**Background**

An online seller of motion parts supplies builders of small component-placement machines. Their heads turn a suction nozzle and need air, wires or light to pass straight through the axis. The seller wants a hollow-shaft closed-loop stepper motor for the two-phase drive it already sells. Motors travel singly by parcel, and most returns in this trade come from knocked shafts and torn cables.

**Goals**

- Holding torque 0.5 N m at 2 A a phase, 1.8° a step, up to 3,000 rpm.
- Position feedback of 1,000 cycles a turn on two channels, from a 5 V supply.
- A 6 mm hose passes through the shaft.
- The shaft carries 28 N across it, 20 mm in front of the flange, and 10 N along it.
- A knock on either shaft end shifts neither the rotor nor the feedback.
- Each cable bears a pull of 50 N, and can be exchanged without disturbing the feedback.

**Constraints**

- NEMA 17 flange: four M3 threads on a 31 mm square, at least 4.5 mm deep, and a pilot 22 mm across and 2 mm high.
- Shaft 10 h7, standing out 25 mm in front for the nozzle holder and 10 mm behind for a rotary coupling.
- Motors stand side by side at 45 mm pitch. On one side only, the cable exit may reach 35 mm from the axis.
- Body, with the bends of its cables, no longer than 80 mm behind the flange; no more than 550 g without cables.
- Full current at standstill in air of 40 °C, on a metal bracket, within insulation class B (130 °C). Dry rooms with light dust.
- 6,000 a year, at a factory cost of 40 euros or less, tooling included.
- The maker is a motor firm with machining, grinding, a press shop, coil winding and electronics assembly. It buys castings, forgings, sintered parts, extrusions, sheet metal, springs, plastic and rubber mouldings, and coatings.

# The design

**A hole where the shaft should be**

A solid-shaft motor driving a hollow spindle by belt would be the cheap way, but a 42 mm motor beside the spindle fits neither the 45 mm pitch nor the 35 mm allowed on the free side. So the motor's own shaft is bored. The hose fixes the bore at 6.2 mm and the coupling fixes the outside at 10 mm.

Bending is harmless. The front bearing's centre lies 4.5 mm behind the flange, so 28 N acts on a lever of 24.5 mm. With 39.5 mm between bearings, the rear one takes 28 × 24.5 / 39.5 = 17 N and the front one 45 N. At the circlip groove, 9.6 mm across, 28 N × 22 mm over a section modulus of 72 mm³ makes about 9 MPa. Even five times that at the notch is far below 303's fatigue limit, about 240 MPa.

The bearings are 6800, 10 × 19 × 5. The sturdier 6000 is 26 mm across and can't enter through a 22 mm pilot. With the same 2.3 mm wall round it, it would also reach 15.3 mm from the axis, where the coil formers' tabs begin at 14.4.

Knocks in the post decide how the shaft is held. Relying on a spring alone would let a blow push the rotor back and take the code disc with it. Instead, the front bearing is fixed both ways. A threaded ring clamps its outer race against a shoulder, and its inner race sits between the shaft's collar and a circlip. The rear bearing slides, and a wave washer preloads the pair with 25 N.

The shaft is cold-drawn stainless 303, which is barely magnetic. It touches both rotor cores, and a magnetic steel would short the magnet between them.

**Six hundredths of air**

A hybrid stepper with 50 rotor teeth gives 360 / (4 × 50) = 1.8° a step. Two toothed cores, each 14.5 mm long, stand half a tooth pitch apart with a 2.5 mm ring magnet between them. Eight stator poles carry six teeth each. Both stacks are stamped from 0.5 mm electrical steel. The rotor sheet's teeth sit a quarter pitch off its dowel holes, so the same core turned over stands half a pitch on. One die serves both cores, which helps the cost.

The torque needs a small air gap, and I choose 0.06 mm a side. That settles how the housing is centred. A spigot in the stator bore is impossible, since the rotor fills it. So the stack's four corners are ground to 49.99 mm, true to its bore within 0.008, and lips on both end caps reach over them. In each cap the lips' register and the bearing seat are turned in one chucking, true within 0.02.

The caps and cover are die-cast aluminium. Milling the cover from solid would turn some 70 percent of each blank into chips, 6,000 times a year. Zinc casts more easily, but the three castings hold about 27 cm³, so it would add some 105 g and bring the motor to about 595 g. Casting asks for 1° of draft outside and 2° inside, with turned faces only where fits matter.

The cores go onto the shaft with a light press and are bonded as well. A heavier press would overload the thin wall: at the tightest fit I already estimate 370 MPa when hot, against a proof stress of 400. Heat also lowers that 400, so the bar's hot strength must be checked, or the fit eased.

**Copper in narrow slots**

Each pole gets 30 turns of 0.42 mm wire. Two nylon insulators, pushed in from the two ends, line the slots and hold the coil ends. Their liners are 0.6 to 0.75 mm thick. Thinner ones would leave room for more copper, but at 15.5 mm long I don't trust them to fill. The window left is 2.72 mm deep and takes six wires of 0.45 mm side by side. That spares only 0.02 mm, so a trial winding must show whether the window needs deepening.

A mean turn is about 84 mm. A phase of four coils is then 10.1 m of wire over 0.139 mm², or 1.26 Ω. Both phases at 2 A make 2 × 2² × 1.26 = 10 W cold and about 13 W hot. A small board on the rear insulator joins the coil ends to a socket. Its copper all lies on top, so its side toward the wires is bare.

**Reading a shaft with no free end**

A magnetic sensor on the axis would be simplest, but the hose runs there. A fork-type optical reader straddles the disc's rim, so the disc couldn't slide on after the board. A complete hollow-shaft encoder brings a second housing and bearings to pay for. I take a reflective chip on a ring-shaped board, facing a steel disc with 1,000 lines at a radius of 12.7 mm.

The reader accepts a gap of 0.5 to 1 mm, and I aim for 0.75. The disc's hub has a long nose that stops on the rear bearing's inner race, which sets the gap without a gauge, once the spacer in front of that bearing is faced to length. A pilot turned on the rear cap centres the board. At 3,000 rpm the signal runs at 50 × 1,000 = 50 kHz.

**Getting two cables out**

Cables leaving at the rear would crowd the rotary coupling, and a 6.5 mm cable bent at four times its thickness needs 26 mm. Added to a 69 mm body, that passes 80. So both sockets open upward through notches in the rear cap and the cover, under a moulded block on the one free side. A soft grommet is moulded onto both jackets, and its flange bears on the block's front wall, to keep the pull off the plugs. Four screws free the block, and the cable set unplugs.

**Closing it up**

Four M3 tie screws share the flange holes from behind. Two of 45 mm clamp the caps and the stack, and two of 60 mm also hold the cover. With the cover off, the short pair keeps the caps clamped and the air gap undisturbed.

The pinned cores are pressed onto the shaft and ground between its centres. Spacer and rear bearing follow, then the front cap with its bearing, the circlip and the ring. The wound stator slides over the rotor into the cap's lips. Next come washer and rear cap, the short screws, the encoder board, the hub with its disc, the cover and its warning label, and last the cables and block. The magnet is magnetised in the closed motor.

**Against the brief**

- Holding torque: to be tested. I estimate 0.54 N m, but only 0.50 with every tolerance against me, and the stacks must be pressed to at least 97.5 percent solid.
- Step angle and 1,000 cycles: met, with a two-channel 5 V chip.
- 3,000 rpm: to be tested. The reader must follow 50 kHz, and torque falls with speed. Each phase then generates about 0.5 / 2.83 × 314 = 55 V against a 24 V supply, so the torque left must be worked out.
- Hose: met with a 6.2 mm bore, but only 0.1 mm a side, so the drillings from the shaft's two ends must meet cleanly.
- Shaft loads: met for strength, with 9 MPa in the shaft, and 45 N across and 35 N along on a bearing rated near 600 N at rest. The air gap under side load is to be tested; I expect the rotor up to 0.036 mm off centre in a bad motor.
- Knocks: held both ways by the layout; a parcel drop is to be tested.
- Cable pull: to be tested. The grommet's flange overlaps the wall by only about 29 mm², so 100 N on both cables presses it with 3.4 MPa, which is a lot for soft plastic. If it gives, the flange needs a stiff insert.
- Cable exchange: met, but only as a pair, since one grommet joins both cables. The seller must still agree to that.
- Flange: the pilot is met, 21.95 to 22. Of each threaded hole 5 mm stays free, but the longest screw and the shortest stack leave 4.55. That spares only 0.05 for the castings' heights, which vary more, so the front cap must be made thicker and the depth tested.
- Shaft ends: met, 25 and 10 mm, and 9.99 across, within h7.
- Width and cable side: met, 42.3 mm of 45, and 31.4 mm of 35 from the axis.
- Length: met, 69 mm of 80, as the cables bend forward. Mass: met by estimate, 490 g of 550.
- Heat: to be tested. I expect a case at 78 °C on a bracket and a winding 18 K hotter. Without a bracket the case nears 100 °C, close to the plugs' 105, and no sensor warns of it. Even 78 °C burns a hand, so a yellow hot-surface label, 12 mm a side, sits on the cover's rear face, which stays in view when motors stand side by side. The motor's instructions must call for a metal bracket.
- Dust: bearing shields in front and a labyrinth behind should do, to be tested. There is no shaft seal.
- Cost: not costed; parts, labour and tooling must be summed against the 40 euros before release. Die-casting, one rotor die, shared flange holes and the bare reader chip serve it.

I also accept that there is no brake and no index mark, so the machine must find its own zero.

design.py (build123d, millimetres) builds the pieces and their assembly, and ends with product, the parts list, where each made piece names the folder of its shop programs. Its other words: bodies: what moves as one, the first standing still; joins: how the copies of a body hold; joints: a tree, each at 0 in the pose drawn; flexible: thin and springy; cables: drawn only; order: each copy with the way it comes from, and how far; show: about six seconds of the product at work; stands: false if it is held, hung or bolted down; mounted: what a wall, door or bench holds; in_place: wound, tied or threaded where it sits; carries: the load of its use; yearly: how many are made in a year; spec: the ratings, loads, sizes and flows of such a product; drives: what moves each axis; tools: tool points with their payload; tolerances: datums, sizes and fits that matter, by piece. Part 1 of 2:

FILE: design.py
"""Hollow-shaft closed-loop stepper motor, NEMA 17: 1.8 degrees a step, 2 A, 0.5 N m, 1000-line optical encoder.

The shaft lies along x, with the flange face at x = 0. A piece's own z runs along the shaft toward the rear and its y points up.
"""
import math

from build123d import *


# Frame
FRAME = 42.3  # over the stack; the caps' draft brings it to 42 at the flange
CORNER = 4
CORNER_BLEND = 1
BODY = 69
AXIS_HEIGHT = FRAME / 2
HOLE_SQUARE = 31  # NEMA 17 mounting holes, M3, which the tie screws share
TIE_D = 3
TIE_HOLE = 3.4
# The tie screws are bought to +-0.25 and the stack is pressed to +-0.2: 3 of thread at least holds, and 4.5 stays free. They are tightened to 0.6 N m
SHORT_TIE = 45
LONG_TIE = 60
DRAFT = 1
CORE_DRAFT = 2
SHUT_OFF = 3  # on the edges of notches and slits, where the halves of a die or mould slide shut on each other
STOCK = 0.3  # on cast faces that are turned
CAST_FILLET = 0.8

# Shaft, of cold-drawn bar (proof stress 400 MPa)
SHAFT_D = 10
SHAFT_END_D = SHAFT_D - 0.01  # h7: the bearings slide along to their journals
JOURNAL_D = SHAFT_D + 0.005  # k5
JOURNAL_LEAD = 0.5
SHAFT_BORE = 6.2
SHAFT_FRONT = 25
SHAFT_REAR = 10
SHAFT_CHAMFER = 0.5
BORE_CHAMFER = 0.3
COLLAR_D = 12.6
CORE_SEAT_D = 10.5
SEAT_LEAD = 0.7
RELIEF_WIDTH = 0.8  # beside the collar, for the grinding wheel
RELIEF_DEPTH = 0.15
GROOVE_D = 9.6  # for the circlip, and under the hub's set screws, whose marks then stay below the ground face
HUB_GROOVE = 3

# Circlip DIN 471 10 x 1, which shuts the front bearing in against the collar
CIRCLIP_T = 1
CIRCLIP_GROOVE = 1.1
CIRCLIP_BACK = 1.8
CIRCLIP_LUG = (3, 3.3)  # wide, high
CIRCLIP_GAP = 2.4
CIRCLIP_HOLE = 1.5

# Ball bearings 6800 ZZ C3 and their wave washer
BEARING_D = 19
BEARING_WIDTH = 5
INNER_RACE_D = 12.9
OUTER_RACE_BORE = 13.3
BEARING_EDGE = 0.3
SHIELD_D = 17
SHIELD_SUNK = 0.2
BEARING_OFFSET = 1.5  # from the rotor cores
SHOULDER_BORE = 16.5
WASHER_OD = 18.6
WASHER_ID = 15.3
WASHER_T = 0.25
WASHER_HIGH = 1  # 1.9 when free, 25 N as fitted; the rotor spacer is faced to give this height, and with it the reader's gap

# Laminations
SHEET = 0.5
STATOR_SHEETS = 63
CORE_SHEETS = 29
STACK = STATOR_SHEETS * SHEET
REGISTER_D = 50  # in the caps' lips
STACK_CORNER_D = REGISTER_D - 0.01  # ground true to the bore
STACK_CORNER_FILLET = 3
STATOR_BORE = 26
AIR_GAP = 0.06  # kept by the tolerances of the caps, the stack and the rotor
ROTOR_D = STATOR_BORE - 2 * AIR_GAP
ROTOR_BORE = CORE_SEAT_D - 0.01  # light press fit, which the thin shaft bears when hot; it is bonded as well
ROTOR_TEETH = 50
TOOTH_PITCH = 360 / ROTOR_TEETH
TOOTH_GAP = 1
ROTOR_TOOTH_DEPTH = 0.8
STATOR_TOOTH_DEPTH = 0.6
POLES = 8
POLE_PITCH = 360 / POLES
POLE_TEETH = 6
POLE_WIDTH = 3.8
SHOE_BACK = 14.6  # from the axis
SLOT_BOTTOM = 19  # from the axis
SLOT_MOUTH = 1.4
PEG_D = 1.5  # half-sheared interlocks
PEG_GRIP = 0.02  # interference of a peg in its pit
PEG_HEIGHT = 0.25
STATOR_PEG = (11.5, 19)
ROTOR_PEG_CIRCLE = 8.5
CORE_PIN = (2, 30)  # two dowels through both cores and the magnet
JIG_HOLE = CORE_PIN[0] + 0.05
MAGNET_D = 25
MAGNET_BORE = 10.6
MAGNET_HOLE = 2.4
MAGNET_T = STACK - 2 * CORE_SHEETS * SHEET
SPACER_BORE = CORE_SEAT_D + 0.05
SPACER_EDGE = 0.15

# End caps
FRONT_CAP = 8.5
FRONT_LIP = 1.8
REAR_CAP = 9
REAR_LIP = 2
LIP_START = 14.3  # from the middle of a side
SEAM = 0.4  # between the rear cap and the cover
REGISTER_RELIEF = 0.1  # clears the stack's edge
PILOT_D = 22  # NEMA 17 pilot
PILOT_BAND = 0.05  # all below that size, so that it enters a bore of 22 H7
PILOT_HEIGHT = 2
PILOT_FOOT_D = 23.6
RECESS_D = 33
RECESS_DEPTH = 0.5
LEAD_IN = 0.3
COIL_POCKET = 19.5  # octagon, from the axis
FRONT_POCKET_DEPTH = 4.8
REAR_POCKET_DEPTH = 7.2
BEARING_BOSS_D = 23.6
BOSS_GAP = 0.5  # to the rotor
REAR_CAP_BORE = 12.5
SPIGOT_HEIGHT = 1
SPIGOT_PLAY = 0.15
WIRE_NOTCH = 11.9  # at its narrow end, behind the winding board
WIRE_NOTCH_BOTTOM = 14.1
CORNER_BOSS = 19.65  # from the axis: the pocket's two upper corners are filled for the block's front screws
CORNER_BOSS_AT = 1.2
SCREW_BOSS_BOTTOM = 17  # from the axis
SCREW_BOSS_WALL = 2.5  # from the screw's centre

# Bearing ring, M20 x 0.5
RING_D = 20
RING_PITCH = 0.5
RING_BORE = 11
RING_SUNK = 0.3
RING_NOSE_D = 18.6
RING_NOSE = 0.7
RING_RELIEF = 1.3  # clears the circlip
RING_RELIEF_D = 17
THREAD_RELIEF = 1.1
THREAD_RELIEF_D = 20.2
PIN_HOLE = 1.5
PIN_HOLE_DEPTH = 1.4
PIN_CIRCLE = 15.4
RING_TURN = 75

# Stations along the shaft
STACK_AT = FRONT_CAP
REAR_CAP_AT = STACK_AT + STACK
COVER_AT = REAR_CAP_AT + REAR_CAP
FRONT_BEARING_AT = STACK_AT - BEARING_OFFSET - BEARING_WIDTH
REAR_BEARING_AT = REAR_CAP_AT + BEARING_OFFSET
CIRCLIP_AT = FRONT_BEARING_AT - CIRCLIP_T
RING_AT = RING_SUNK - PILOT_HEIGHT
RING_LENGTH = FRONT_BEARING_AT - RING_AT
SHAFT_END = BODY + SHAFT_REAR
SEAT_END = REAR_BEARING_AT - 0.1
SPIGOT_AT = COVER_AT + SPIGOT_HEIGHT

# Insulators and coils
PLASTIC_DRAFT = 0.5
LINER = 0.84  # from the iron to the wire, at the liner's waist
LINER_WALL = 0.7  # likewise at its root; the plastic is 0.6 to 0.75 thick, the least that fills safely
LINER_PLAY = 0.03
LINER_FILLET = 0.3
LINER_LENGTH = 15.5
LINER_WAIST = 8  # from its root: here the blades of both mould halves meet end to end
LINER_MOUTH = SLOT_MOUTH + 0.1  # at the waist
END_PLATE = 0.8
INSULATOR_OUTSIDE = 19.15  # octagon, from the axis
INSULATOR_BORE = 27.4
FRONT_WALL = 4.3
REAR_WALL = 6.2  # stands between the rear cap and all wires
CORNER_WALL = (18.65, 19.35)  # from the axis, inside and outside, where it cuts across in front of the cap's corner bosses
GATE_FLAT = 19.5  # from the axis: one corner of the front insulator is cut back, so that the gate's vestige clears the cap
GATE_CORNER = POLE_PITCH / 2
TAB_WIDTH = 9.2
TAB_TOP_WIDTH = 7
TAB_T = 0.9
GUIDE_PIN_D = 1.5
GUIDE_PIN_CIRCLE = 18.4
GUIDE_PIN_HEIGHT = 5.4
POST_D = 2
POST_AT = (14.2, 2)  # along poles 2 and 4, and to each side
POST_HEIGHT = 4.6
POST_PEG_HOLE = 1.4
POST_PEG_D = POST_PEG_HOLE - 0.1
POST_HEAD = (2, 0.5)  # as staked: across, high
COIL_BUILD = 2.7  # 30 turns lie in five layers of six, 2.25 thick; 1.8 stays free between two coils for the needle
COIL_DEPTH = SLOT_BOTTOM - SHOE_BACK - 2 * LINER
COIL_EDGE = 1.2
WIRE_D = 0.45  # 0.42 under the enamel
WIRE_WRAP = (GUIDE_PIN_D + WIRE_D) / 2  # from a guide pin's centre
WIRE_LEVELS = (3.9, 4.4)  # of each phase's crossovers, at the guide pins
PHASE_OHMS = 1.26

# Winding board and its surface-mount socket; its side toward the coils is bare
WINDING_BOARD_T = 1
WINDING_BOARD_AT = REAR_CAP_AT + POST_HEIGHT
WINDING_BOARD_WIDTH = 12
WINDING_BOARD_BORE = 25
WING = (17.8, 57)  # radius, and the angle at which it ends
FINGER = (16, 30)
COIL_PADS = [(16.6, 63.5), (14.2, 67)]  # radius and angle, of phase A and of phase B
MOTOR_PINS = [-2.25, -0.75, 0.75, 2.25]
MOTOR_SOCKET = (9.75, 6.1, 2)  # Molex Pico-Lock: wide, deep, high
MOTOR_SOCKET_MOUTH = 20.4
WINDING_BOARD_TOP = MOTOR_SOCKET_MOUTH + 0.5

# Encoder
STANDOFF_D = 4.4
STANDOFF = 3
ENCODER_BOARD_AT = SPIGOT_AT + STANDOFF
ENCODER_BOARD_T = 1.6
ENCODER_BOARD_D = 37
ENCODER_BOARD_BORE = 15
BOARD_PILOT_D = ENCODER_BOARD_BORE - 0.15  # turned on the rear cap; it centres the reader on the shaft, and clears a bore that is routed to +-0.1
BOARD_PILOT = 1.4
ENCODER_BOARD_SCALLOP = 8.4  # round the cover's tie bosses
ENCODER_TAB = 10.2
ENCODER_TAB_TOP = 20.5
BOARD_SCREW_D = 2
BOARD_SCREW = 5
BOARD_SCREW_HOLE = 2.4
BOARD_TAP_DRILL = 1.6
BOARD_TAP_DEPTH = 4
BOARD_DRILL_DEPTH = 4.7
BOARD_SCREW_CIRCLE = 16
BOARD_SCREW_ANGLES = (30, 150, 270)
ENCODER_PINS = [-2.5, -1.5, -0.5, 0.5, 1.5, 2.5]
ENCODER_SOCKET = (8, 5.35, 3.2)  # Molex Pico-Clasp: wide, deep, high
ENCODER_SOCKET_MOUTH = 19.7
PLUG_HEAD = 2
TRACK_RADIUS = 12.7  # 1000 lines at 318 an inch
READER = (3.4, 4, 1)
READER_GAP = 0.75
DISC_D = 27.5
DISC_BORE = 13
DISC_T = 0.5
PARTS_AT = ENCODER_BOARD_AT + ENCODER_BOARD_T
DISC_AT = PARTS_AT + READER[2] + READER_GAP
HUB_AT = DISC_AT + DISC_T
HUB_BORE = SHAFT_END_D + 0.02
HUB_NOSE = HUB_AT - REAR_BEARING_AT - BEARING_WIDTH  # it stops on the rear bearing's inner race
HUB_NOSE_D = 11.8
HUB_SPIGOT = 0.6
HUB_SPIGOT_D = DISC_BORE - 0.04
HUB_FLANGE_D = 19.5
HUB_FLANGE = 1.2
HUB_D = 17
HUB_LENGTH = 9.5
SET_SCREW_D = 3
SET_SCREW = 3
SET_SCREW_AT = 3.8
SET_SCREW_ANGLES = (90, 210, 330)

# Encoder cover
COVER = BODY - COVER_AT
COVER_WALL = 1.7
COVER_END = 2
COVER_EDGE = 0.5
COVER_BORE = 11
COVER_NOTCH = 9.2
COVER_NOTCH_WIDTH = 11.2
DUST_COLLAR = 2.8  # inside, round the hub's end: a labyrinth between the shaft's hole and the disc
DUST_COLLAR_BORE = HUB_D + 0.8
HEAD_POCKET = 6.2
HEAD_POCKET_DEPTH = 4
HEAD_POCKET_SLANT = 20
TIE_CORE_D = 4.3  # at the mouth; the narrow end is drilled out
TIE_CORE_DRAFT = 2.5
TIE_BOSS = 3.3  # from the screw's centre
TIE_BOSS_PLAY = 0.3
LABEL_SIDE = 12  # hot-surface warning, a triangle
LABEL_T = 0.2
LABEL_AT = (-11.5, -13.5)  # on the cover's rear face, clear of the head pockets and of a coupling up to 26 across

# Cable block, measured from the rear cap's seat; it leans with the draft of the cap and the cover
BLOCK_FRONT = -5
BLOCK_REAR = 28
BLOCK_WIDTH = 22
BLOCK_HEIGHT = 10.2
BLOCK_CREASE = 5.8
BLOCK_CHAMFER = 2.1
BLOCK_REAR_CHAMFER = 3.4
BLOCK_EDGE = 0.4
BLOCK_WALL = 1.7
BLOCK_FILLET = 0.5
BLOCK_SCREWS_ALONG = (4, 21)
BLOCK_SCREW_SIDE = 8.5
BLOCK_SCREW_D = 2.5
BLOCK_SCREW = 10
BLOCK_SCREW_HOLE = 3
BLOCK_WASHERS = [(5, 0.5), (4.6, 0.6)]  # plain and spring washer, captive: across, thick
SCREW_POCKET = 5.2
POCKET_WALL = 1.2
CABLE_HEIGHT = 4.1
CABLE_SIDE = 3.6
MOTOR_CABLE = 6.5
ENCODER_CABLE = 5.5
GROMMET_FLANGE = 3.2
GROMMET_SQUEEZE = 0.4
GROMMET_END = BLOCK_FRONT + BLOCK_WALL + GROMMET_FLANGE
JACKET_START = BLOCK_FRONT - 1
JACKET_END = GROMMET_END + 0.4

ON_BASE = (Align.CENTER, Align.CENTER, Align.MIN)
TIE_PLACES = [(sx * HOLE_SQUARE / 2, sy * HOLE_SQUARE / 2) for sx, sy in ((-1, 1), (1, -1), (1, 1), (-1, -1))]  # the first two hold the cover
STATOR_PEGS = [(sx * a, sy * b) for a, b in (STATOR_PEG, STATOR_PEG[::-1]) for sx in (1, -1) for sy in (1, -1)]
BLOCK_SCREW_PLACES = [(x, side * BLOCK_SCREW_SIDE) for x in BLOCK_SCREWS_ALONG for side in (-1, 1)]
GUIDE_PIN_ANGLES = [POLE_PITCH * (k + 0.5) for k in (0, 3, 4, 5, 6, 7)]
CORNER_BOSS_ANGLES = [POLE_PITCH * (k + 0.5) for k in (1, 2)]
STATOR_GAP_ANGLES = [pole * POLE_PITCH + (k - (POLE_TEETH - 2) / 2) * TOOTH_PITCH for pole in range(POLES) for k in range(POLE_TEETH - 1)]
ROTOR_GAP_ANGLES = [(k + 0.25) * TOOTH_PITCH for k in range(ROTOR_TEETH)]  # a quarter pitch off the jig holes: a core turned over stands half a pitch on


def lean(depth, angle):
    return depth * math.tan(math.radians(angle))


def polar(radius, angle):
    return radius * math.cos(math.radians(angle)), radius * math.sin(math.radians(angle))


def turned(points, angle):
    return [polar(math.hypot(x, y), math.degrees(math.atan2(y, x)) + angle) for x, y in points]


ROTOR_PEGS = [polar(ROTOR_PEG_CIRCLE, 45 + 90 * k) for k in range(4)]
JIG_HOLES = [(ROTOR_PEG_CIRCLE, 0), (-ROTOR_PEG_CIRCLE, 0)]
BOARD_SCREW_PLACES = [polar(BOARD_SCREW_CIRCLE, a) for a in BOARD_SCREW_ANGLES]
POSTS = [place for pole in (1, 3) for place in turned([(POST_AT[0], side * POST_AT[1]) for side in (-1, 1)], pole * POLE_PITCH)]
PIN_HOLES = [(PIN_CIRCLE / 2, 0), (-PIN_CIRCLE / 2, 0)]
COVER_INSET = lean(REAR_CAP, DRAFT)


def outline(points, plane=Plane.XY):
    with BuildSketch(plane) as sketch:
        Polygon(*points, align=None)
    return sketch.sketch


def half_section(points):
    """Radius and z of a turned shape."""
    return outline(points, Plane.XZ)


def frame_outline(z, inset=0.0, corner_radius=CORNER_BLEND):
    with BuildSketch(Plane.XY.offset(z)) as sketch:
        Rectangle(FRAME - 2 * inset, FRAME - 2 * inset)
        chamfer(sketch.vertices(), CORNER - lean(2 * inset, 22.5) / math.sqrt(2))
        fillet(sketch.vertices(), corner_radius)
    return sketch.sketch


def octagon(z, apothem, corner_radius=0.0, cut=0.0, corners=()):
    """The corners at those angles are cut off at the distance cut from the axis."""
    with BuildSketch(Plane.XY.offset(z)) as sketch:
        RegularPolygon(apothem, POLES, major_radius=False, rotation=POLE_PITCH / 2)
        if corners:
            with Locations(*[Location((*polar(cut, a), 0), a) for a in corners]):
                Rectangle(FRAME, FRAME, align=(Align.MIN, Align.CENTER), mode=Mode.SUBTRACT)
        if corner_radius:
            fillet(sketch.vertices(), corner_radius)
    return sketch.sketch


def rectangle(z, x0, x1, y0, y1):
    return outline([(x0, y0), (x1, y0), (x1, y1), (x0, y1)], Plane.XY.offset(z))


def slot_shape(z, centre, width, angle, length=20):
    """A slot that is round at centre and runs out toward angle."""
    with BuildSketch(Plane.XY.offset(z)) as sketch:
        with Locations(Location((*centre, 0), angle)), Locations((length / 2, 0)):
            SlotCenterToCenter(length, width)
    return sketch.sketch


def tie_corner(z, place, reach):
    """The frame's corner at a tie screw, rounded at reach from the screw's centre."""
    with BuildSketch(Plane.XY.offset(z)) as sketch:
        with Locations(tuple(u + math.copysign(reach, u) for u in place)):
            RectangleRounded(4 * reach, 4 * reach, reach)
    return sketch.sketch


def block_screw_plane(along, side, origin):
    """Where a block screw enters the top of a casting whose own z starts at origin; its normal points out."""
    tilt = math.radians(DRAFT)
    return Plane((side, FRAME / 2 - along * math.sin(tilt), REAR_CAP_AT - origin + along * math.cos(tilt)), x_dir=(1, 0, 0), z_dir=(0, math.cos(tilt), math.sin(tilt)))


# ---------------------------------------------------------------- housing

def cap_lips(height):
    """Four corner lips that centre a cap on the stack, and the stock on the seat between them, as cast."""
    grow = lean(height, CORE_DRAFT)
    with BuildPart() as lips:
        crown = extrude(frame_outline(0), height, taper=CORE_DRAFT)
        Cone(REGISTER_D / 2 - STOCK - grow, REGISTER_D / 2 - STOCK, height, align=ON_BASE, mode=Mode.SUBTRACT)
        loft([rectangle(0, -FRAME, FRAME, -LIP_START, LIP_START), rectangle(height, -FRAME, FRAME, -LIP_START - grow, LIP_START + grow)], ruled=True, mode=Mode.SUBTRACT)
        loft([rectangle(0, -LIP_START, LIP_START, -FRAME, FRAME), rectangle(height, -LIP_START - grow, LIP_START + grow, -FRAME, FRAME)], ruled=True, mode=Mode.SUBTRACT)
        Cylinder(REGISTER_D / 2 - STOCK / 2, STOCK, align=ON_BASE)
        add(crown, mode=Mode.INTERSECT)
    return lips.part


def coil_pocket(depth):
    """The room for the coil ends round the bearing boss; it opens at z = 0 and goes to +z."""
    with BuildPart() as pocket:
        extrude(octagon(-STOCK, COIL_POCKET, 1.5), depth + STOCK, taper=CORE_DRAFT)
        with Locations((0, 0, BOSS_GAP)):
            Cone(BEARING_BOSS_D / 2, BEARING_BOSS_D / 2 + lean(depth, CORE_DRAFT), depth, align=ON_BASE, mode=Mode.SUBTRACT)
        fillet(pocket.faces().sort_by(Axis.Z)[-1].edges(), CAST_FILLET)
    return pocket.part


def front_cap_casting():
    seat_end = FRONT_BEARING_AT + BEARING_WIDTH - STOCK
    cored = BEARING_D / 2 - STOCK
    with BuildPart() as cap:
        extrude(frame_outline(FRONT_CAP), -FRONT_CAP - STOCK, taper=DRAFT)
        with Locations((0, 0, FRONT_CAP)):
            add(cap_lips(FRONT_LIP))
            add(coil_pocket(FRONT_POCKET_DEPTH), rotation=(180, 0, 0), mode=Mode.SUBTRACT)
        # recess, with the pilot standing in it
        with Locations((0, 0, -STOCK)):
            Cone(RECESS_D / 2 + 0.1, RECESS_D / 2 - 0.1, STOCK + RECESS_DEPTH, align=ON_BASE, mode=Mode.SUBTRACT)
        with Locations((0, 0, -PILOT_HEIGHT)):
            Cone(PILOT_D / 2 + STOCK, PILOT_FOOT_D / 2, PILOT_HEIGHT + RECESS_DEPTH, align=ON_BASE)
        fillet(cap.edges().filter_by_position(Axis.Z, RECESS_DEPTH - 0.01, RECESS_DEPTH + 0.01), 0.5)
        revolve(half_section([(0, -PILOT_HEIGHT), (cored, -PILOT_HEIGHT), (cored - lean(seat_end + PILOT_HEIGHT, CORE_DRAFT), seat_end), (SHOULDER_BORE / 2 - STOCK, seat_end),
                              (SHOULDER_BORE / 2 - STOCK - 0.1, FRONT_CAP), (0, FRONT_CAP)]), Axis.Z, mode=Mode.SUBTRACT)
    return cap.part


def register_cut(height):
    """What the lathe takes out of the lips, from the seat at z = 0."""
    r = REGISTER_D / 2
    return [(0, 0), (r + REGISTER_RELIEF, 0), (r + REGISTER_RELIEF, 0.3), (r, 0.5), (r, height - LEAD_IN), (r + LEAD_IN, height), (0, height)]


def make_front_cap():
    pilot, seat, thread, relief = PILOT_D / 2, BEARING_D / 2, RING_D / 2, THREAD_RELIEF_D / 2
    seat_end, relief_at = FRONT_BEARING_AT + BEARING_WIDTH, FRONT_BEARING_AT - THREAD_RELIEF
    with BuildPart() as cap:
        add(front_cap_casting())
        # flange face and pilot
        revolve(half_section([(pilot - LEAD_IN, -PILOT_HEIGHT), (FRAME, -PILOT_HEIGHT), (FRAME, 0), (pilot, 0), (pilot, LEAD_IN - PILOT_HEIGHT)]), Axis.Z, mode=Mode.SUBTRACT)
        # thread for the ring, its relief, the bearing seat and its shoulder
        revolve(half_section([(0, -PILOT_HEIGHT), (thread + 0.1, -PILOT_HEIGHT), (thread, 0.1 - PILOT_HEIGHT), (thread, relief_at), (relief, relief_at), (relief, FRONT_BEARING_AT),
                              (seat + 0.2, FRONT_BEARING_AT), (seat, FRONT_BEARING_AT + LEAD_IN), (seat, seat_end), (SHOULDER_BORE / 2, seat_end), (SHOULDER_BORE / 2, FRONT_CAP), (0, FRONT_CAP)]), Axis.Z, mode=Mode.SUBTRACT)
        revolve(half_section([(r, FRONT_CAP + z) for r, z in register_cut(FRONT_LIP)]), Axis.Z, mode=Mode.SUBTRACT)
        with Locations(Plane.XY.rotated((180, 0, 0))), Locations(*TIE_PLACES):
            CounterSinkHole(TIE_D / 2, TIE_D / 2 + LEAD_IN, FRONT_CAP + FRONT_LIP, counter_sink_angle=90)
    return cap.part


def rear_cap_room():
    """What the die's core forms in the rear cap: coil pocket, bearing pocket and the notch for the sockets."""
    top, floor = REAR_CAP + SPIGOT_HEIGHT, BEARING_OFFSET + BEARING_WIDTH + WASHER_HIGH - STOCK
    cored, end = BEARING_D / 2 - STOCK, top + STANDOFF + BOARD_PILOT
    grow, rise = lean(top + STOCK, SHUT_OFF), REAR_POCKET_DEPTH - CORNER_BOSS_AT
    boss = loft([rectangle(z, CORNER_BOSS - less, FRAME, -FRAME / 4, FRAME / 4) for z, less in ((CORNER_BOSS_AT, 0), (REAR_POCKET_DEPTH, lean(rise, CORE_DRAFT)))], ruled=True, mode=Mode.PRIVATE)
    with BuildPart() as room:
        add(coil_pocket(REAR_POCKET_DEPTH))
        # bosses for the block's front screws
        with Locations(*[Rot(0, 0, a) for a in CORNER_BOSS_ANGLES]):
            add(boss, mode=Mode.SUBTRACT)
        loft([rectangle(-STOCK, -WIRE_NOTCH / 2 - grow, WIRE_NOTCH / 2 + grow, WIRE_NOTCH_BOTTOM - lean(top + STOCK, DRAFT), FRAME / 2 + 1 + grow),
              rectangle(top, -WIRE_NOTCH / 2, WIRE_NOTCH / 2, WIRE_NOTCH_BOTTOM, FRAME / 2 + 1)], ruled=True)
        revolve(half_section([(0, 0), (cored, 0), (cored - lean(floor, CORE_DRAFT), floor), (REAR_CAP_BORE / 2 + lean(end - floor, CORE_DRAFT), floor), (REAR_CAP_BORE / 2, end), (0, end)]), Axis.Z)
        fillet(room.edges().filter_by(GeomType.CIRCLE).filter_by(lambda edge: abs(edge.radius - cored + lean(floor, CORE_DRAFT)) < 0.01), 0.5)
    return room.part


def rear_cap_casting():
    pilot, high = BOARD_PILOT_D / 2 + STOCK, STANDOFF + BOARD_PILOT
    with BuildPart() as cap:
        extrude(frame_outline(0), REAR_CAP, taper=DRAFT)
        chamfer(cap.faces().sort_by(Axis.Z)[-1].edges(), SEAM)
        # spigot for the cover
        extrude(frame_outline(REAR_CAP, COVER_INSET + COVER_WALL + SPIGOT_PLAY, 1.5), SPIGOT_HEIGHT, taper=10)
        for place in TIE_PLACES[:2]:
            extrude(tie_corner(REAR_CAP, place, TIE_BOSS + TIE_BOSS_PLAY), SPIGOT_HEIGHT, taper=-10, mode=Mode.SUBTRACT)
        # pilot and standoffs for the encoder board
        with Locations((0, 0, REAR_CAP + SPIGOT_HEIGHT)):
            Cone(pilot + lean(high, CORE_DRAFT), pilot, high, align=ON_BASE)
            with Locations(*BOARD_SCREW_PLACES):
                Cone(STANDOFF_D / 2 + lean(STANDOFF + STOCK, CORE_DRAFT), STANDOFF_D / 2, STANDOFF + STOCK, align=ON_BASE)
        fillet(cap.edges().filter_by(GeomType.CIRCLE).filter_by(lambda edge: abs(edge.radius - pilot - lean(high, CORE_DRAFT)) < 0.01), CAST_FILLET)
        add(cap_lips(REAR_LIP), rotation=(180, 0, 0))
        add(rear_cap_room(), mode=Mode.SUBTRACT)
    return cap.part


def make_rear_cap():
    seat, floor, top = BEARING_D / 2, BEARING_OFFSET + BEARING_WIDTH + WASHER_HIGH, REAR_CAP + SPIGOT_HEIGHT
    pilot, board = BOARD_PILOT_D / 2, top + STANDOFF
    with BuildPart() as cap:
        add(rear_cap_casting())
        revolve(half_section([(r, -z) for r, z in register_cut(REAR_LIP)]), Axis.Z, mode=Mode.SUBTRACT)
        # sliding seat of the rear bearing
        revolve(half_section([(0, BOSS_GAP), (seat + LEAD_IN, BOSS_GAP), (seat, BOSS_GAP + LEAD_IN), (seat, floor), (0, floor)]), Axis.Z, mode=Mode.SUBTRACT)
        # pilot and seat of the encoder board
        revolve(half_section([(pilot, board), (FRAME, board), (FRAME, board + BOARD_PILOT), (pilot - LEAD_IN, board + BOARD_PILOT), (pilot, board + BOARD_PILOT - LEAD_IN)]), Axis.Z, mode=Mode.SUBTRACT)
        with Locations((0, 0, top)), Locations(*TIE_PLACES):
            Hole(TIE_HOLE / 2, top + REAR_LIP)
        with Locations((0, 0, board)), Locations(*BOARD_SCREW_PLACES):
            Hole(BOARD_SCREW_D / 2, BOARD_TAP_DEPTH)
            Hole(BOARD_TAP_DRILL / 2, BOARD_DRILL_DEPTH)
        with Locations(*[block_screw_plane(*place, REAR_CAP_AT) for place in BLOCK_SCREW_PLACES[:2]]):
            Hole(BLOCK_SCREW_D / 2, 5)
    return cap.part


def make_bearing_ring():
    """Clamps the front bearing's outer race; a pin spanner turns it."""
    r, bore, shoulder = RING_D / 2, RING_BORE / 2, RING_LENGTH - RING_NOSE
    with BuildPart() as ring:
        revolve(half_section([(bore + 0.2, 0), (r - 0.4, 0), (r, 0.4), (r, shoulder - 0.4), (r - 0.4, shoulder), (RING_NOSE_D / 2, shoulder), (RING_NOSE_D / 2, RING_LENGTH),
                              (RING_RELIEF_D / 2, RING_LENGTH), (RING_RELIEF_D / 2, RING_LENGTH - RING_RELIEF), (bore, RING_LENGTH - RING_RELIEF), (bore, 0.2)]), Axis.Z)
        with Locations(*PIN_HOLES):
            Cylinder(PIN_HOLE / 2, PIN_HOLE_DEPTH, align=ON_BASE, mode=Mode.SUBTRACT)
    return ring.part


def cover_room():
    """What the die's core forms in the cover."""
    depth, floor = COVER - COVER_END, COVER - HEAD_POCKET_DEPTH
    boss_at = REAR_CAP_AT + BLOCK_SCREWS_ALONG[1] - COVER_AT - SCREW_BOSS_WALL
    grow, lump = lean(COVER_NOTCH, SHUT_OFF), HEAD_POCKET / 2 + COVER_WALL
    flare, notch, collar = floor - 2 * COVER_END, COVER_NOTCH_WIDTH / 2, DUST_COLLAR_BORE / 2
    slope = lean(DUST_COLLAR, 2 * CORE_DRAFT)
    tie_boss = [(0, TIE_BOSS), (flare, TIE_BOSS + lean(flare, CORE_DRAFT)), (floor - 1, lump - lean(depth - floor + 1, CORE_DRAFT)), (depth, lump)]
    with BuildPart() as room:
        extrude(frame_outline(0, COVER_INSET + COVER_WALL, 1.5), depth, taper=CORE_DRAFT)
        # walls round the two head pockets, and bosses that carry the screws' load down to the rear cap
        for place in TIE_PLACES[:2]:
            loft([tie_corner(z, place, reach) for z, reach in tie_boss], ruled=True, mode=Mode.SUBTRACT)
        # bosses for the block's rear screws
        for side in (-1, 1):
            with BuildSketch(Plane.XY.offset(depth)):
                with Locations((side * (BLOCK_SCREW_SIDE + 0.6), SCREW_BOSS_BOTTOM - 0.5)):
                    RectangleRounded(2 * SCREW_BOSS_WALL + 2, 10, 1.2, align=(Align.CENTER, Align.MIN))
            extrude(amount=boss_at - depth, taper=CORE_DRAFT, mode=Mode.SUBTRACT)
        fillet(room.faces().sort_by(Axis.Z)[-1].edges(), CAST_FILLET)
        # collar round the hub's end
        revolve(half_section([(collar, depth), (collar + slope, depth - DUST_COLLAR), (collar + COVER_WALL - slope, depth - DUST_COLLAR), (collar + COVER_WALL, depth)]), Axis.Z, mode=Mode.SUBTRACT)
        fillet(room.edges(Select.LAST).filter_by_position(Axis.Z, depth - 0.01, depth + 0.01), 0.5)
        loft([rectangle(0, -notch - grow, notch + grow, SCREW_BOSS_BOTTOM, FRAME / 2 + 1 + grow), rectangle(COVER_NOTCH, -notch, notch, SCREW_BOSS_BOTTOM, FRAME / 2 + 1)], ruled=True)
        with Locations((0, 0, depth)):
            Cone(COVER_BORE / 2 + 0.15, COVER_BORE / 2, COVER_END, align=ON_BASE)
        with Locations(*TIE_PLACES[:2]):
            Cone(TIE_CORE_D / 2, TIE_CORE_D / 2 - lean(floor, TIE_CORE_DRAFT), floor, align=ON_BASE)
    return room.part


def cover_casting():
    floor = COVER - HEAD_POCKET_DEPTH
    with BuildPart() as cover:
        extrude(frame_outline(0, COVER_INSET), COVER, taper=DRAFT)
        chamfer(cover.faces().sort_by(Axis.Z)[-1].edges(), COVER_EDGE)
        # pockets for the heads of the long tie screws, open to the side
        for place, angle in zip(TIE_PLACES, (180 - HEAD_POCKET_SLANT, -HEAD_POCKET_SLANT)):
            loft([slot_shape(floor, place, HEAD_POCKET, angle), slot_shape(COVER, place, HEAD_POCKET + 2 * lean(HEAD_POCKET_DEPTH, CORE_DRAFT), angle)], ruled=True, mode=Mode.SUBTRACT)
        add(cover_room(), mode=Mode.SUBTRACT)
    return cover.part


def make_encoder_cover():
    with BuildPart() as cover:
        add(cover_casting())
        with Locations(*TIE_PLACES[:2]):
            Cylinder(TIE_HOLE / 2, COVER, align=ON_BASE, mode=Mode.SUBTRACT)
        with Locations(*[block_screw_plane(*place, COVER_AT) for place in BLOCK_SCREW_PLACES[2:]]):
            Hole(BLOCK_SCREW_D / 2, 5)
    return cover.part


def make_warning_label():
    """ISO 7010 W017, hot surface"""
    with BuildPart() as label:
        extrude(outline([polar(LABEL_SIDE / math.sqrt(3), a) for a in (90, 210, 330)]), LABEL_T)
        fillet(label.edges().filter_by(Axis.Z), 0.5)
    return label.part


def block_body(inset=0.0):
    """The cable block's chamfered shape; with an inset, the room inside it."""
    half, top = BLOCK_WIDTH / 2 - inset, BLOCK_HEIGHT - inset
    front, rear = BLOCK_FRONT + inset, BLOCK_REAR - inset
    side, back = (size * (top - BLOCK_CREASE) / (BLOCK_HEIGHT - BLOCK_CREASE) + inset / 5 for size in (BLOCK_CHAMFER, BLOCK_REAR_CHAMFER))
    slope = lean(BLOCK_CREASE, DRAFT)
    sections = [rectangle(z, front + lean(z, DRAFT), rear - x, y - half, half - y) for z, x, y in ((0, 0, 0), (BLOCK_CREASE, slope, slope), (top, back, side))]
    with BuildPart() as body:
        loft(sections, ruled=True)
    return body.part


def cable_arch(x, play=0.0):
    """The opening in the block's front wall, seen along the cables."""
    half, top = CABLE_SIDE + CABLE_HEIGHT - play, 2 * CABLE_HEIGHT - play
    with BuildSketch(Plane.YZ.offset(x)) as arch:
        Polygon((-half - lean(top, SHUT_OFF), 0), (half + lean(top, SHUT_OFF), 0), (half, top), (-half, top), align=None)
        fillet(arch.vertices().filter_by(lambda v: v.Y > CABLE_HEIGHT), CABLE_HEIGHT - play)
    return arch.sketch


def block_room():
    """What the mould's core forms in the cable block."""
    ledge, nose = BLOCK_CREASE - BLOCK_WALL, BLOCK_FRONT - 1
    with BuildPart() as room:
        add(block_body(BLOCK_WALL))
        fillet([edge for edge in room.edges() if edge.center().Z > 0.1], BLOCK_FILLET)
        for place in BLOCK_SCREW_PLACES:
            angle = math.copysign(90, place[1])
            # column under the screw's head, and the wall round its pocket
            extrude(slot_shape(ledge, place, SCREW_POCKET + 0.2, angle), -ledge, taper=DRAFT, mode=Mode.SUBTRACT)
            extrude(slot_shape(BLOCK_HEIGHT, place, SCREW_POCKET + 2 * POCKET_WALL + 0.2, angle), ledge - BLOCK_HEIGHT, taper=DRAFT, mode=Mode.SUBTRACT)
        with Locations(*BLOCK_SCREW_PLACES):
            Cone(BLOCK_SCREW_HOLE / 2 + lean(BLOCK_CREASE, DRAFT), BLOCK_SCREW_HOLE / 2, BLOCK_CREASE, align=ON_BASE)
        # the cables' arch; its core ends in a leaning face
        extrude(cable_arch(nose), BLOCK_WALL + 2)
        split(bisect_by=Plane((nose, 0, 0), z_dir=(1, 0, -lean(1, SHUT_OFF))))
    return room.part


def make_cable_block():
    grow = 2 * lean(BLOCK_HEIGHT - BLOCK_CREASE, DRAFT)
    with BuildPart() as block:
        add(block_body())
        fillet([edge for edge in block.edges() if edge.center().Z > 0.1], BLOCK_EDGE)
        # screw pockets
        for place in BLOCK_SCREW_PLACES:
            angle = math.copysign(90, place[1])
            loft([slot_shape(BLOCK_CREASE, place, SCREW_POCKET, angle), slot_shape(BLOCK_HEIGHT, place, SCREW_POCKET + grow, angle)], ruled=True, mode=Mode.SUBTRACT)
        add(block_room(), mode=Mode.SUBTRACT)
    return block.part


def make_grommet():
    # It is moulded onto both jackets and fuses with them; its flange bears on the block's front wall, which takes a pull, and its sole is squeezed onto the motor
    flange_at, half = BLOCK_FRONT + BLOCK_WALL, BLOCK_WIDTH / 2 - BLOCK_WALL - 0.15
    top = BLOCK_HEIGHT - BLOCK_WALL
    with BuildPart() as grommet:
        extrude(outline([(-half, 0), (half, 0), (half, BLOCK_CREASE), (half - 1.5, top), (1.5 - half, top), (-half, BLOCK_CREASE)], Plane.YZ.offset(flange_at)), GROMMET_END - flange_at)
        extrude(cable_arch(flange_at, 0.05), BLOCK_FRONT + 0.2 - flange_at)
        extrude(grommet.faces().filter_by(Axis.Z).group_by(Axis.Z)[0], GROMMET_SQUEEZE)
        with BuildSketch(Plane.YZ.offset(BLOCK_FRONT)):
            for side, d in ((-1, MOTOR_CABLE), (1, ENCODER_CABLE)):
                with Locations((side * CABLE_SIDE, CABLE_HEIGHT)):
                    Circle(d / 2)
        extrude(amount=GROMMET_END - BLOCK_FRONT, mode=Mode.SUBTRACT)
    return grommet.part


def jacket_end(side, d):
    """The end of a cable, where it lies in the grommet."""
    with BuildPart() as jacket:
        with BuildSketch(Plane.YZ.offset(JACKET_START)), Locations((side * CABLE_SIDE, CABLE_HEIGHT)):
            Circle(d / 2)
        extrude(amount=JACKET_END - JACKET_START)
    return jacket.part


def make_motor_cable():
    return jacket_end(-1, MOTOR_CABLE)


def make_encoder_cable():
    return jacket_end(1, ENCODER_CABLE)


# ---------------------------------------------------------------- stator

def slot_points(inset=0.0, mouth=SLOT_MOUTH, throat=STATOR_BORE / 2 - 1):
    """A winding slot that lies along +x between two poles, with its mouth running in to throat."""
    half = math.radians(POLE_PITCH / 2)
    back, side, bottom = SHOE_BACK + inset, POLE_WIDTH / 2 + inset, SLOT_BOTTOM - inset
    lip = (back - mouth / 2 * math.sin(half)) / math.cos(half)
    flank = [(throat, -mouth / 2)] * bool(throat) + [(lip, -mouth / 2), *turned([(back, side), (bottom, side)], -POLE_PITCH / 2)]
    return [*flank, (bottom / math.cos(half), 0), *[(x, -y) for x, y in reversed(flank)]]


def stator_outline():
    with BuildSketch() as sheet:
        Rectangle(FRAME, FRAME)
        Circle(STACK_CORNER_D / 2, mode=Mode.INTERSECT)
        fillet([v for v in sheet.vertices()], STACK_CORNER_FILLET)
        Circle(STATOR_BORE / 2, mode=Mode.SUBTRACT)
        with PolarLocations(0, POLES, POLE_PITCH / 2):
            Polygon(*slot_points(), align=None, mode=Mode.SUBTRACT)
        with Locations(*[Location((*polar(STATOR_BORE / 2, a), 0), a) for a in STATOR_GAP_ANGLES]):
            Rectangle(2 * STATOR_TOOTH_DEPTH, TOOTH_GAP, mode=Mode.SUBTRACT)
        with Locations(*TIE_PLACES):
            Circle(TIE_HOLE / 2, mode=Mode.SUBTRACT)
    return sheet.sketch


def lamination(sheet_outline, pegs, last):
    """Each sheet's half-sheared pegs press into the pits of the next; the last of a stack is pierced for them."""
    with BuildPart() as sheet:
        extrude(sheet_outline, SHEET)
        with Locations(*pegs):
            Cylinder((PEG_D - PEG_GRIP) / 2, SHEET if last else PEG_HEIGHT, align=ON_BASE, mode=Mode.SUBTRACT)
            if not last:
                with Locations((0, 0, SHEET)):
                    Cylinder(PEG_D / 2, PEG_HEIGHT, align=ON_BASE)
    return sheet.part


def make_stator_lamination():
    return lamination(stator_outline(), STATOR_PEGS, last=False)


def make_stator_end_lamination():
    return lamination(stator_outline(), STATOR_PEGS, last=True)


def slot_window(z, inset, flare=0.0):
    """The room for two coil sides inside a slot's liner; flare opens its mouth on all sides."""
    mouth = LINER_MOUTH + 2 * flare
    with BuildSketch(Plane.XY.offset(z)) as window:
        Polygon(*slot_points(inset, mouth, STATOR_BORE / 2 - flare), align=None)
        with Locations((CORNER_WALL[0] + LINER_WALL - inset, 0)):
            Rectangle(FRAME, FRAME, align=(Align.MIN, Align.CENTER), mode=Mode.SUBTRACT)
        fillet(window.vertices().filter_by(lambda v: abs(v.Y) > mouth or v.X > SLOT_BOTTOM - LINER), LINER_FILLET)
    return window.sketch


def slot_windows():
    """What the mould's blades form: each window is narrowest at the liner's waist, and opens toward its root and its tip."""
    flare, ease = lean(END_PLATE + LINER_WAIST, SHUT_OFF), lean(LINER_LENGTH - LINER_WAIST, PLASTIC_DRAFT)
    blade = loft([slot_window(END_PLATE, LINER_WALL, flare), slot_window(-LINER_WAIST, LINER), slot_window(-LINER_LENGTH, LINER - ease, ease)], ruled=True, mode=Mode.PRIVATE)
    with BuildPart() as windows:
        with PolarLocations(0, POLES, POLE_PITCH / 2):
            add(blade)
    return windows.part


def insulator(wall_height, tab_height, corner_wall, corners):
    """Liners for half the slots' length, an end plate on each pole, and tabs and a wall that keep the coil ends in; the wall cuts across the given corners."""
    thin, slant = lean(LINER_LENGTH, PLASTIC_DRAFT), lean(tab_height - END_PLATE, PLASTIC_DRAFT)
    face, less = SHOE_BACK + LINER_WALL, lean(wall_height - END_PLATE, PLASTIC_DRAFT)
    liner = loft([outline(slot_points(LINER_PLAY, throat=0)), outline(slot_points(LINER_PLAY + thin, throat=0), Plane.XY.offset(-LINER_LENGTH))], ruled=True, mode=Mode.PRIVATE)
    tab = loft([rectangle(END_PLATE, face - TAB_T, face, -TAB_WIDTH / 2, TAB_WIDTH / 2),
                rectangle(tab_height, face - TAB_T + slant, face - slant, -TAB_TOP_WIDTH / 2, TAB_TOP_WIDTH / 2)], ruled=True, mode=Mode.PRIVATE)
    with BuildPart() as former:
        for apothem, cut, radius, step, mode in ((INSULATOR_OUTSIDE, corner_wall[1], 1, -less, Mode.ADD), (SLOT_BOTTOM - LINER_WALL, corner_wall[0], LINER_FILLET, less, Mode.SUBTRACT)):
            loft([octagon(END_PLATE, apothem, radius, cut, corners), octagon(wall_height, apothem + step, radius, cut + step, corners)], ruled=True, mode=mode)
        extrude(octagon(END_PLATE, INSULATOR_OUTSIDE, 1), -END_PLATE, taper=DRAFT)
        Cone(INSULATOR_BORE / 2 + 0.02, INSULATOR_BORE / 2, END_PLATE, align=ON_BASE, mode=Mode.SUBTRACT)
        with PolarLocations(0, POLES, POLE_PITCH / 2):
            add(liner)
        add(slot_windows(), mode=Mode.SUBTRACT)
        with PolarLocations(0, POLES):
            add(tab)
    return former.part


def make_front_insulator():
    """Its x points at the corner that carries the gate."""
    slope = lean(END_PLATE + LINER_LENGTH, PLASTIC_DRAFT)
    with BuildPart() as front:
        add(insulator(FRONT_WALL, FRONT_WALL, (CORNER_WALL[0], GATE_FLAT), [GATE_CORNER]), rotation=(0, 0, -GATE_CORNER))
        # the gate's flat runs on over the end plate and down the liner
        loft([rectangle(END_PLATE, GATE_FLAT, FRAME, -FRAME, FRAME), rectangle(-LINER_LENGTH, GATE_FLAT - slope, FRAME, -FRAME, FRAME)], ruled=True, mode=Mode.SUBTRACT)
    return front.part


def rear_insulator_blank():
    """As moulded: each peg is longer by what its head takes."""
    head_d, head = POST_HEAD
    neck, pin = WINDING_BOARD_WIDTH / 2 + 0.1, LINER_WAIST + GUIDE_PIN_HEIGHT
    grow = lean(REAR_WALL - POST_HEIGHT, CORE_DRAFT)
    with BuildPart() as rear:
        add(insulator(REAR_WALL, POST_HEIGHT, CORNER_WALL, CORNER_BOSS_ANGLES))
        # the winding board's neck lies in a gap of the wall
        loft([rectangle(POST_HEIGHT, -neck, neck, WING[0] - 1, FRAME), rectangle(REAR_WALL, -neck - grow, neck + grow, WING[0] - 1, FRAME)], ruled=True, mode=Mode.SUBTRACT)
        # pins that lead the wire from coil to coil; each runs on to the liner's waist as a rib in its slot's far corner
        with Locations((0, 0, -LINER_WAIST)), Locations(*[polar(GUIDE_PIN_CIRCLE, a) for a in GUIDE_PIN_ANGLES]):
            Cone(GUIDE_PIN_D / 2 + lean(pin, PLASTIC_DRAFT), GUIDE_PIN_D / 2, pin, align=ON_BASE)
        # posts and pegs for the winding board
        with Locations(*POSTS):
            Cylinder(POST_D / 2, END_PLATE, align=ON_BASE)
            with Locations((0, 0, END_PLATE)):
                Cone(POST_D / 2, POST_D / 2 - lean(POST_HEIGHT - END_PLATE, DRAFT), POST_HEIGHT - END_PLATE, align=ON_BASE)
            with Locations((0, 0, POST_HEIGHT)):
                Cylinder(POST_PEG_D / 2, WINDING_BOARD_T + head * (head_d / POST_PEG_D) ** 2, align=ON_BASE)
    return rear.part


def make_rear_insulator():
    head_d, head = POST_HEAD
    with BuildPart() as rear:
        add(rear_insulator_blank())
        # the pegs are staked over the winding board
        with Locations((0, 0, POST_HEIGHT + WINDING_BOARD_T)), Locations(*POSTS):
            Cylinder(head_d / 2, REAR_WALL, align=ON_BASE, mode=Mode.SUBTRACT)
            Cylinder(head_d / 2, head, align=ON_BASE)
    return rear.part


def make_coil():
    """One pole's winding; z is the pole's direction."""
    width, length = POLE_WIDTH + 2 * LINER, STACK + 2 * END_PLATE
    with BuildPart() as coil:
        with BuildSketch():
            RectangleRounded(length + 2 * COIL_BUILD, width + 2 * COIL_BUILD, COIL_BUILD)
            Rectangle(length, width, mode=Mode.SUBTRACT)
        extrude(amount=COIL_DEPTH)
        fillet(coil.faces().sort_by(Axis.Z)[-1].outer_wire().edges(), COIL_EDGE)
        fillet([*coil.faces().sort_by(Axis.Z)[0].edges(), *coil.faces().sort_by(Axis.Z)[-1].inner_wires()[0].edges()], 0.4)
    return coil.part


def winding_board_outline():
    """A neck for the socket, wings for the coils' ends, and fingers for the pegs."""
    with BuildSketch() as board:
        for radius, angle in (WING, FINGER):
            with BuildLine():
                arc = CenterArc((0, 0), radius, angle, 180 - 2 * angle)
                Polyline(arc @ 1, (0, 0), arc @ 0)
            make_face()
        Rectangle(WINDING_BOARD_WIDTH, WINDING_BOARD_TOP, align=(Align.CENTER, Align.MIN))
        Circle(WINDING_BOARD_BORE / 2, mode=Mode.SUBTRACT)
        fillet(board.vertices().filter_by(lambda v: abs(v.X) > 1), 0.5)
    return board.sketch


def make_winding_board():
    with BuildPart() as board:
        extrude(winding_board_outline(), WINDING_BOARD_T)
        with Locations(*POSTS):
            Hole(POST_PEG_HOLE / 2)
    return board.part

# ---------------------------------------------------------------- rotor

def shaft_profile():
    """Radius and z of the shaft's outside, from its front end to its rear end."""
    end, journal, seat, collar = SHAFT_END_D / 2, JOURNAL_D / 2, CORE_SEAT_D / 2, COLLAR_D / 2
    collar_at, relief, rear = STACK_AT - BEARING_OFFSET, SHAFT_D / 2 - RELIEF_DEPTH, REAR_BEARING_AT + BEARING_WIDTH
    groove, hub_from, hub_to = GROOVE_D / 2, HUB_AT + SET_SCREW_AT - HUB_GROOVE / 2, HUB_AT + SET_SCREW_AT + HUB_GROOVE / 2
    return [(end - SHAFT_CHAMFER, -SHAFT_FRONT), (end, SHAFT_CHAMFER - SHAFT_FRONT),
            (end, CIRCLIP_AT), (groove, CIRCLIP_AT), (groove, CIRCLIP_AT + CIRCLIP_GROOVE), (journal, CIRCLIP_AT + CIRCLIP_GROOVE),
            (journal, collar_at - RELIEF_WIDTH), (relief, collar_at - RELIEF_WIDTH), (relief, collar_at), (collar, collar_at), (collar, STACK_AT),
            (seat - RELIEF_DEPTH, STACK_AT), (seat - RELIEF_DEPTH, STACK_AT + RELIEF_WIDTH), (seat, STACK_AT + RELIEF_WIDTH),
            (seat, SEAT_END - SEAT_LEAD), (journal, SEAT_END), (journal, rear - JOURNAL_LEAD), (end, rear),
            (end, hub_from), (groove, hub_from), (groove, hub_to), (end, hub_to), (end, SHAFT_END - SHAFT_CHAMFER), (end - SHAFT_CHAMFER, SHAFT_END)]


def make_shaft():
    bore = SHAFT_BORE / 2
    with BuildPart() as shaft:
        revolve(half_section([*shaft_profile(), (bore + BORE_CHAMFER, SHAFT_END), (bore, SHAFT_END - BORE_CHAMFER), (bore, BORE_CHAMFER - SHAFT_FRONT), (bore + BORE_CHAMFER, -SHAFT_FRONT)]), Axis.Z)
    return shaft.part


def rotor_outline():
    with BuildSketch() as sheet:
        Circle(ROTOR_D / 2)
        Circle(ROTOR_BORE / 2, mode=Mode.SUBTRACT)
        with PolarLocations(ROTOR_D / 2, ROTOR_TEETH, ROTOR_GAP_ANGLES[0]):
            Rectangle(2 * ROTOR_TOOTH_DEPTH, TOOTH_GAP, mode=Mode.SUBTRACT)
        with Locations(*JIG_HOLES):
            Circle(JIG_HOLE / 2, mode=Mode.SUBTRACT)
    return sheet.sketch


def make_rotor_lamination():
    return lamination(rotor_outline(), ROTOR_PEGS, last=False)


def make_rotor_end_lamination():
    return lamination(rotor_outline(), ROTOR_PEGS, last=True)


def sleeve(outside, bore, length, edge=0.0):
    with BuildPart() as ring:
        Cylinder(outside / 2, length, align=ON_BASE)
        Hole(bore / 2)
        if edge:
            chamfer(ring.edges().filter_by(GeomType.CIRCLE), edge)
    return ring.part


def make_ring_magnet():
    with BuildPart() as magnet:
        add(sleeve(MAGNET_D, MAGNET_BORE, MAGNET_T, 0.2))
        with Locations(*JIG_HOLES):
            Hole(MAGNET_HOLE / 2)
    return magnet.part


def make_core_pin():
    """ISO 2338; the two keep the cores half a tooth pitch apart."""
    d, length = CORE_PIN
    with BuildPart() as pin:
        Cylinder(d / 2, length, align=ON_BASE)
        chamfer(pin.edges().filter_by(GeomType.CIRCLE), 0.2)
    return pin.part


def make_circlip():
    inner, (wide, high) = GROOVE_D / 2, CIRCLIP_LUG
    across = (CIRCLIP_GAP + wide) / 2
    down = math.sqrt((inner + high - CIRCLIP_HOLE) ** 2 - across**2)
    with BuildPart() as ring:
        with BuildSketch() as flat:
            with Locations((0, 0.2 * CIRCLIP_BACK)):
                Circle(inner + 0.8 * CIRCLIP_BACK)
            with Locations((-across, -0.6 * inner), (across, -0.6 * inner)):
                Rectangle(wide, inner + high, align=(Align.CENTER, Align.MAX))
            Circle(inner + high, mode=Mode.INTERSECT)
            Circle(inner, mode=Mode.SUBTRACT)
            Rectangle(CIRCLIP_GAP, inner + 2 * high, align=(Align.CENTER, Align.MAX), mode=Mode.SUBTRACT)
            fillet(flat.vertices(), 0.15 * CIRCLIP_BACK)
            with Locations((-across, -down), (across, -down)):
                Circle(CIRCLIP_HOLE / 2, mode=Mode.SUBTRACT)
        extrude(amount=CIRCLIP_T)
    return ring.part


def make_rotor_spacer():
    return sleeve(COLLAR_D, SPACER_BORE, BEARING_OFFSET, SPACER_EDGE)


def make_inner_race():
    with BuildPart() as race:
        add(sleeve(INNER_RACE_D, SHAFT_D, BEARING_WIDTH))
        chamfer(race.edges().filter_by(GeomType.CIRCLE).group_by(SortBy.RADIUS)[0], BEARING_EDGE)
    return race.part


def make_outer_race():
    with BuildPart() as race:
        add(sleeve(BEARING_D, OUTER_RACE_BORE, BEARING_WIDTH))
        chamfer(race.edges().filter_by(GeomType.CIRCLE).group_by(SortBy.RADIUS)[-1], BEARING_EDGE)
        with Locations((0, 0, 0), (0, 0, BEARING_WIDTH)):
            Cylinder(SHIELD_D / 2, 2 * SHIELD_SUNK, mode=Mode.SUBTRACT)
    return race.part


def make_wave_washer():
    wave = (WASHER_HIGH - WASHER_T) / 2
    rims = [Edge.make_spline([(*polar(d / 2, a), wave + wave * math.cos(math.radians(3 * a))) for a in range(0, 360, 10)], periodic=True) for d in (WASHER_ID, WASHER_OD)]
    with BuildPart() as washer:
        extrude(Face.make_surface_from_curves(*rims), amount=WASHER_T, dir=(0, 0, 1))
    return washer.part


# ---------------------------------------------------------------- encoder and plugs

def encoder_board_outline():
    with BuildSketch() as board:
        Circle(ENCODER_BOARD_D / 2)
        Rectangle(ENCODER_TAB, ENCODER_TAB_TOP, align=(Align.CENTER, Align.MIN))
        fillet(board.vertices().filter_by(lambda v: v.Y > 1), 0.5)
        Circle(ENCODER_BOARD_BORE / 2, mode=Mode.SUBTRACT)
        with Locations(*TIE_PLACES[:2]):
            Circle(ENCODER_BOARD_SCALLOP / 2, mode=Mode.SUBTRACT)
    return board.sketch


def make_encoder_board():
    with BuildPart() as board:
        extrude(encoder_board_outline(), ENCODER_BOARD_T)
        with Locations(*BOARD_SCREW_PLACES):
            Hole(BOARD_SCREW_HOLE / 2)
    return board.part


def make_reader():
    with BuildPart() as chip:
        Box(*READER, align=ON_BASE)
    return chip.part


def make_code_disc():
    return sleeve(DISC_D, DISC_BORE, DISC_T, 0.15)


def make_disc_hub():
    """z = 0 is the face that the disc is bonded to."""
    bore, nose, spigot, flange, r = HUB_BORE / 2, HUB_NOSE_D / 2, HUB_SPIGOT_D / 2, HUB_FLANGE_D / 2, HUB_D / 2
    with BuildPart() as hub:
        revolve(half_section([(bore + LEAD_IN, -HUB_NOSE), (nose - 0.1, -HUB_NOSE), (nose, 0.1 - HUB_NOSE), (nose, -HUB_SPIGOT - LEAD_IN), (spigot, -HUB_SPIGOT), (spigot, 0), (flange, 0), (flange, HUB_FLANGE),
                              (r, HUB_FLANGE), (r, HUB_LENGTH - LEAD_IN), (r - LEAD_IN, HUB_LENGTH), (bore + LEAD_IN, HUB_LENGTH), (bore, HUB_LENGTH - LEAD_IN), (bore, LEAD_IN - HUB_NOSE)]), Axis.Z)
        with Locations(*[Plane((0, 0, SET_SCREW_AT), z_dir=(*polar(1, a), 0)) for a in SET_SCREW_ANGLES]):
            Cylinder(SET_SCREW_D / 2, r + 1, align=ON_BASE, mode=Mode.SUBTRACT)
    return hub.part


def plug_nose(size):
    """The keyed part of a plug that lies in its socket; the socket's mouth is at y = 0 and its sole at z = 0."""
    wide, deep, high = size
    with BuildPart() as nose:
        with BuildSketch(Plane.XZ):
            with Locations((0, high / 2)):
                Rectangle(wide - 1, high - 1)
            with Locations((0, high - 0.5)):
                Rectangle(wide / 3, 1)
        extrude(amount=0.65 * deep)
    return nose.part


def socket(size):
    with BuildPart() as housing:
        Box(*size, align=(Align.CENTER, Align.MAX, Align.MIN))
        add(plug_nose(size), mode=Mode.SUBTRACT)
    return housing.part


def plug(size):
    with BuildPart() as housing:
        add(plug_nose(size))
        with Locations((0, 0, size[2] / 2)):
            Box(size[0] - 0.2, PLUG_HEAD, size[2] - 0.6, align=(Align.CENTER, Align.MIN, Align.CENTER))
    return housing.part


def make_motor_socket():
    return socket(MOTOR_SOCKET)


def make_motor_plug():
    return plug(MOTOR_SOCKET)


def make_encoder_socket():
    return socket(ENCODER_SOCKET)


def make_encoder_plug():
    return plug(ENCODER_SOCKET)


# ---------------------------------------------------------------- screws

def make_board_screw():
    """ISO 7045"""
    r, head, high = BOARD_SCREW_D / 2, 4, 1.6
    with BuildPart() as screw:
        revolve(half_section([(0, -BOARD_SCREW), (r - 0.25, -BOARD_SCREW), (r, 0.25 - BOARD_SCREW), (r, 0), (head / 2, 0), (head / 2, 0.7), (1.2, high), (0, high)]), Axis.Z)
        with BuildSketch(Plane.XY.offset(high)):
            Rectangle(2, 0.5)
            Rectangle(0.5, 2)
        extrude(amount=-1, mode=Mode.SUBTRACT)
    return screw.part


def cap_screw(d, length):
    """ISO 4762"""
    head, key = {2.5: (4.5, 2), 3: (5.5, 2.5)}[d]
    with BuildPart() as screw:
        Cylinder(head / 2, d, align=ON_BASE)
        Cylinder(d / 2, length, align=(Align.CENTER, Align.CENTER, Align.MAX))
        rims = screw.edges().filter_by(GeomType.CIRCLE).sort_by(Axis.Z)
        chamfer([rims[0], rims[-1]], d / 10)
        with BuildSketch(Plane.XY.offset(d)):
            RegularPolygon(key / 2, 6, major_radius=False)
        extrude(amount=-0.55 * d, mode=Mode.SUBTRACT)
    return screw.part


def make_short_tie_screw():
    return cap_screw(TIE_D, SHORT_TIE)


def make_long_tie_screw():
    return cap_screw(TIE_D, LONG_TIE)


def make_block_screw():
    """ISO 4762 with captive washers; z = 0 is the plain washer's underside."""
    with BuildPart() as screw:
        high = 0
        for d, thick in BLOCK_WASHERS:
            with Locations((0, 0, high)):
                Cylinder(d / 2, thick, align=ON_BASE)
            high += thick
        with Locations((0, 0, high)):
            add(cap_screw(BLOCK_SCREW_D, BLOCK_SCREW))
    return screw.part


def make_set_screw():
    """ISO 4026"""
    with BuildPart() as screw:
        Cylinder(SET_SCREW_D / 2, SET_SCREW, align=(Align.CENTER, Align.CENTER, Align.MAX))
        chamfer(screw.edges().sort_by(Axis.Z)[0], 0.35)
        with BuildSketch():
            RegularPolygon(0.75, 6, major_radius=False)
        extrude(amount=-1.2, mode=Mode.SUBTRACT)
    return screw.part


# ---------------------------------------------------------------- assembly

def station(x, across=0.0, up=0.0):
    """A piece's place at x along the shaft."""
    return Plane.YZ.location * Pos(across, AXIS_HEIGHT + up, x)


def point(x, across=0.0, up=0.0):
    return [x, across, AXIS_HEIGHT + up]


OVER = Rot(180, 0, 0)
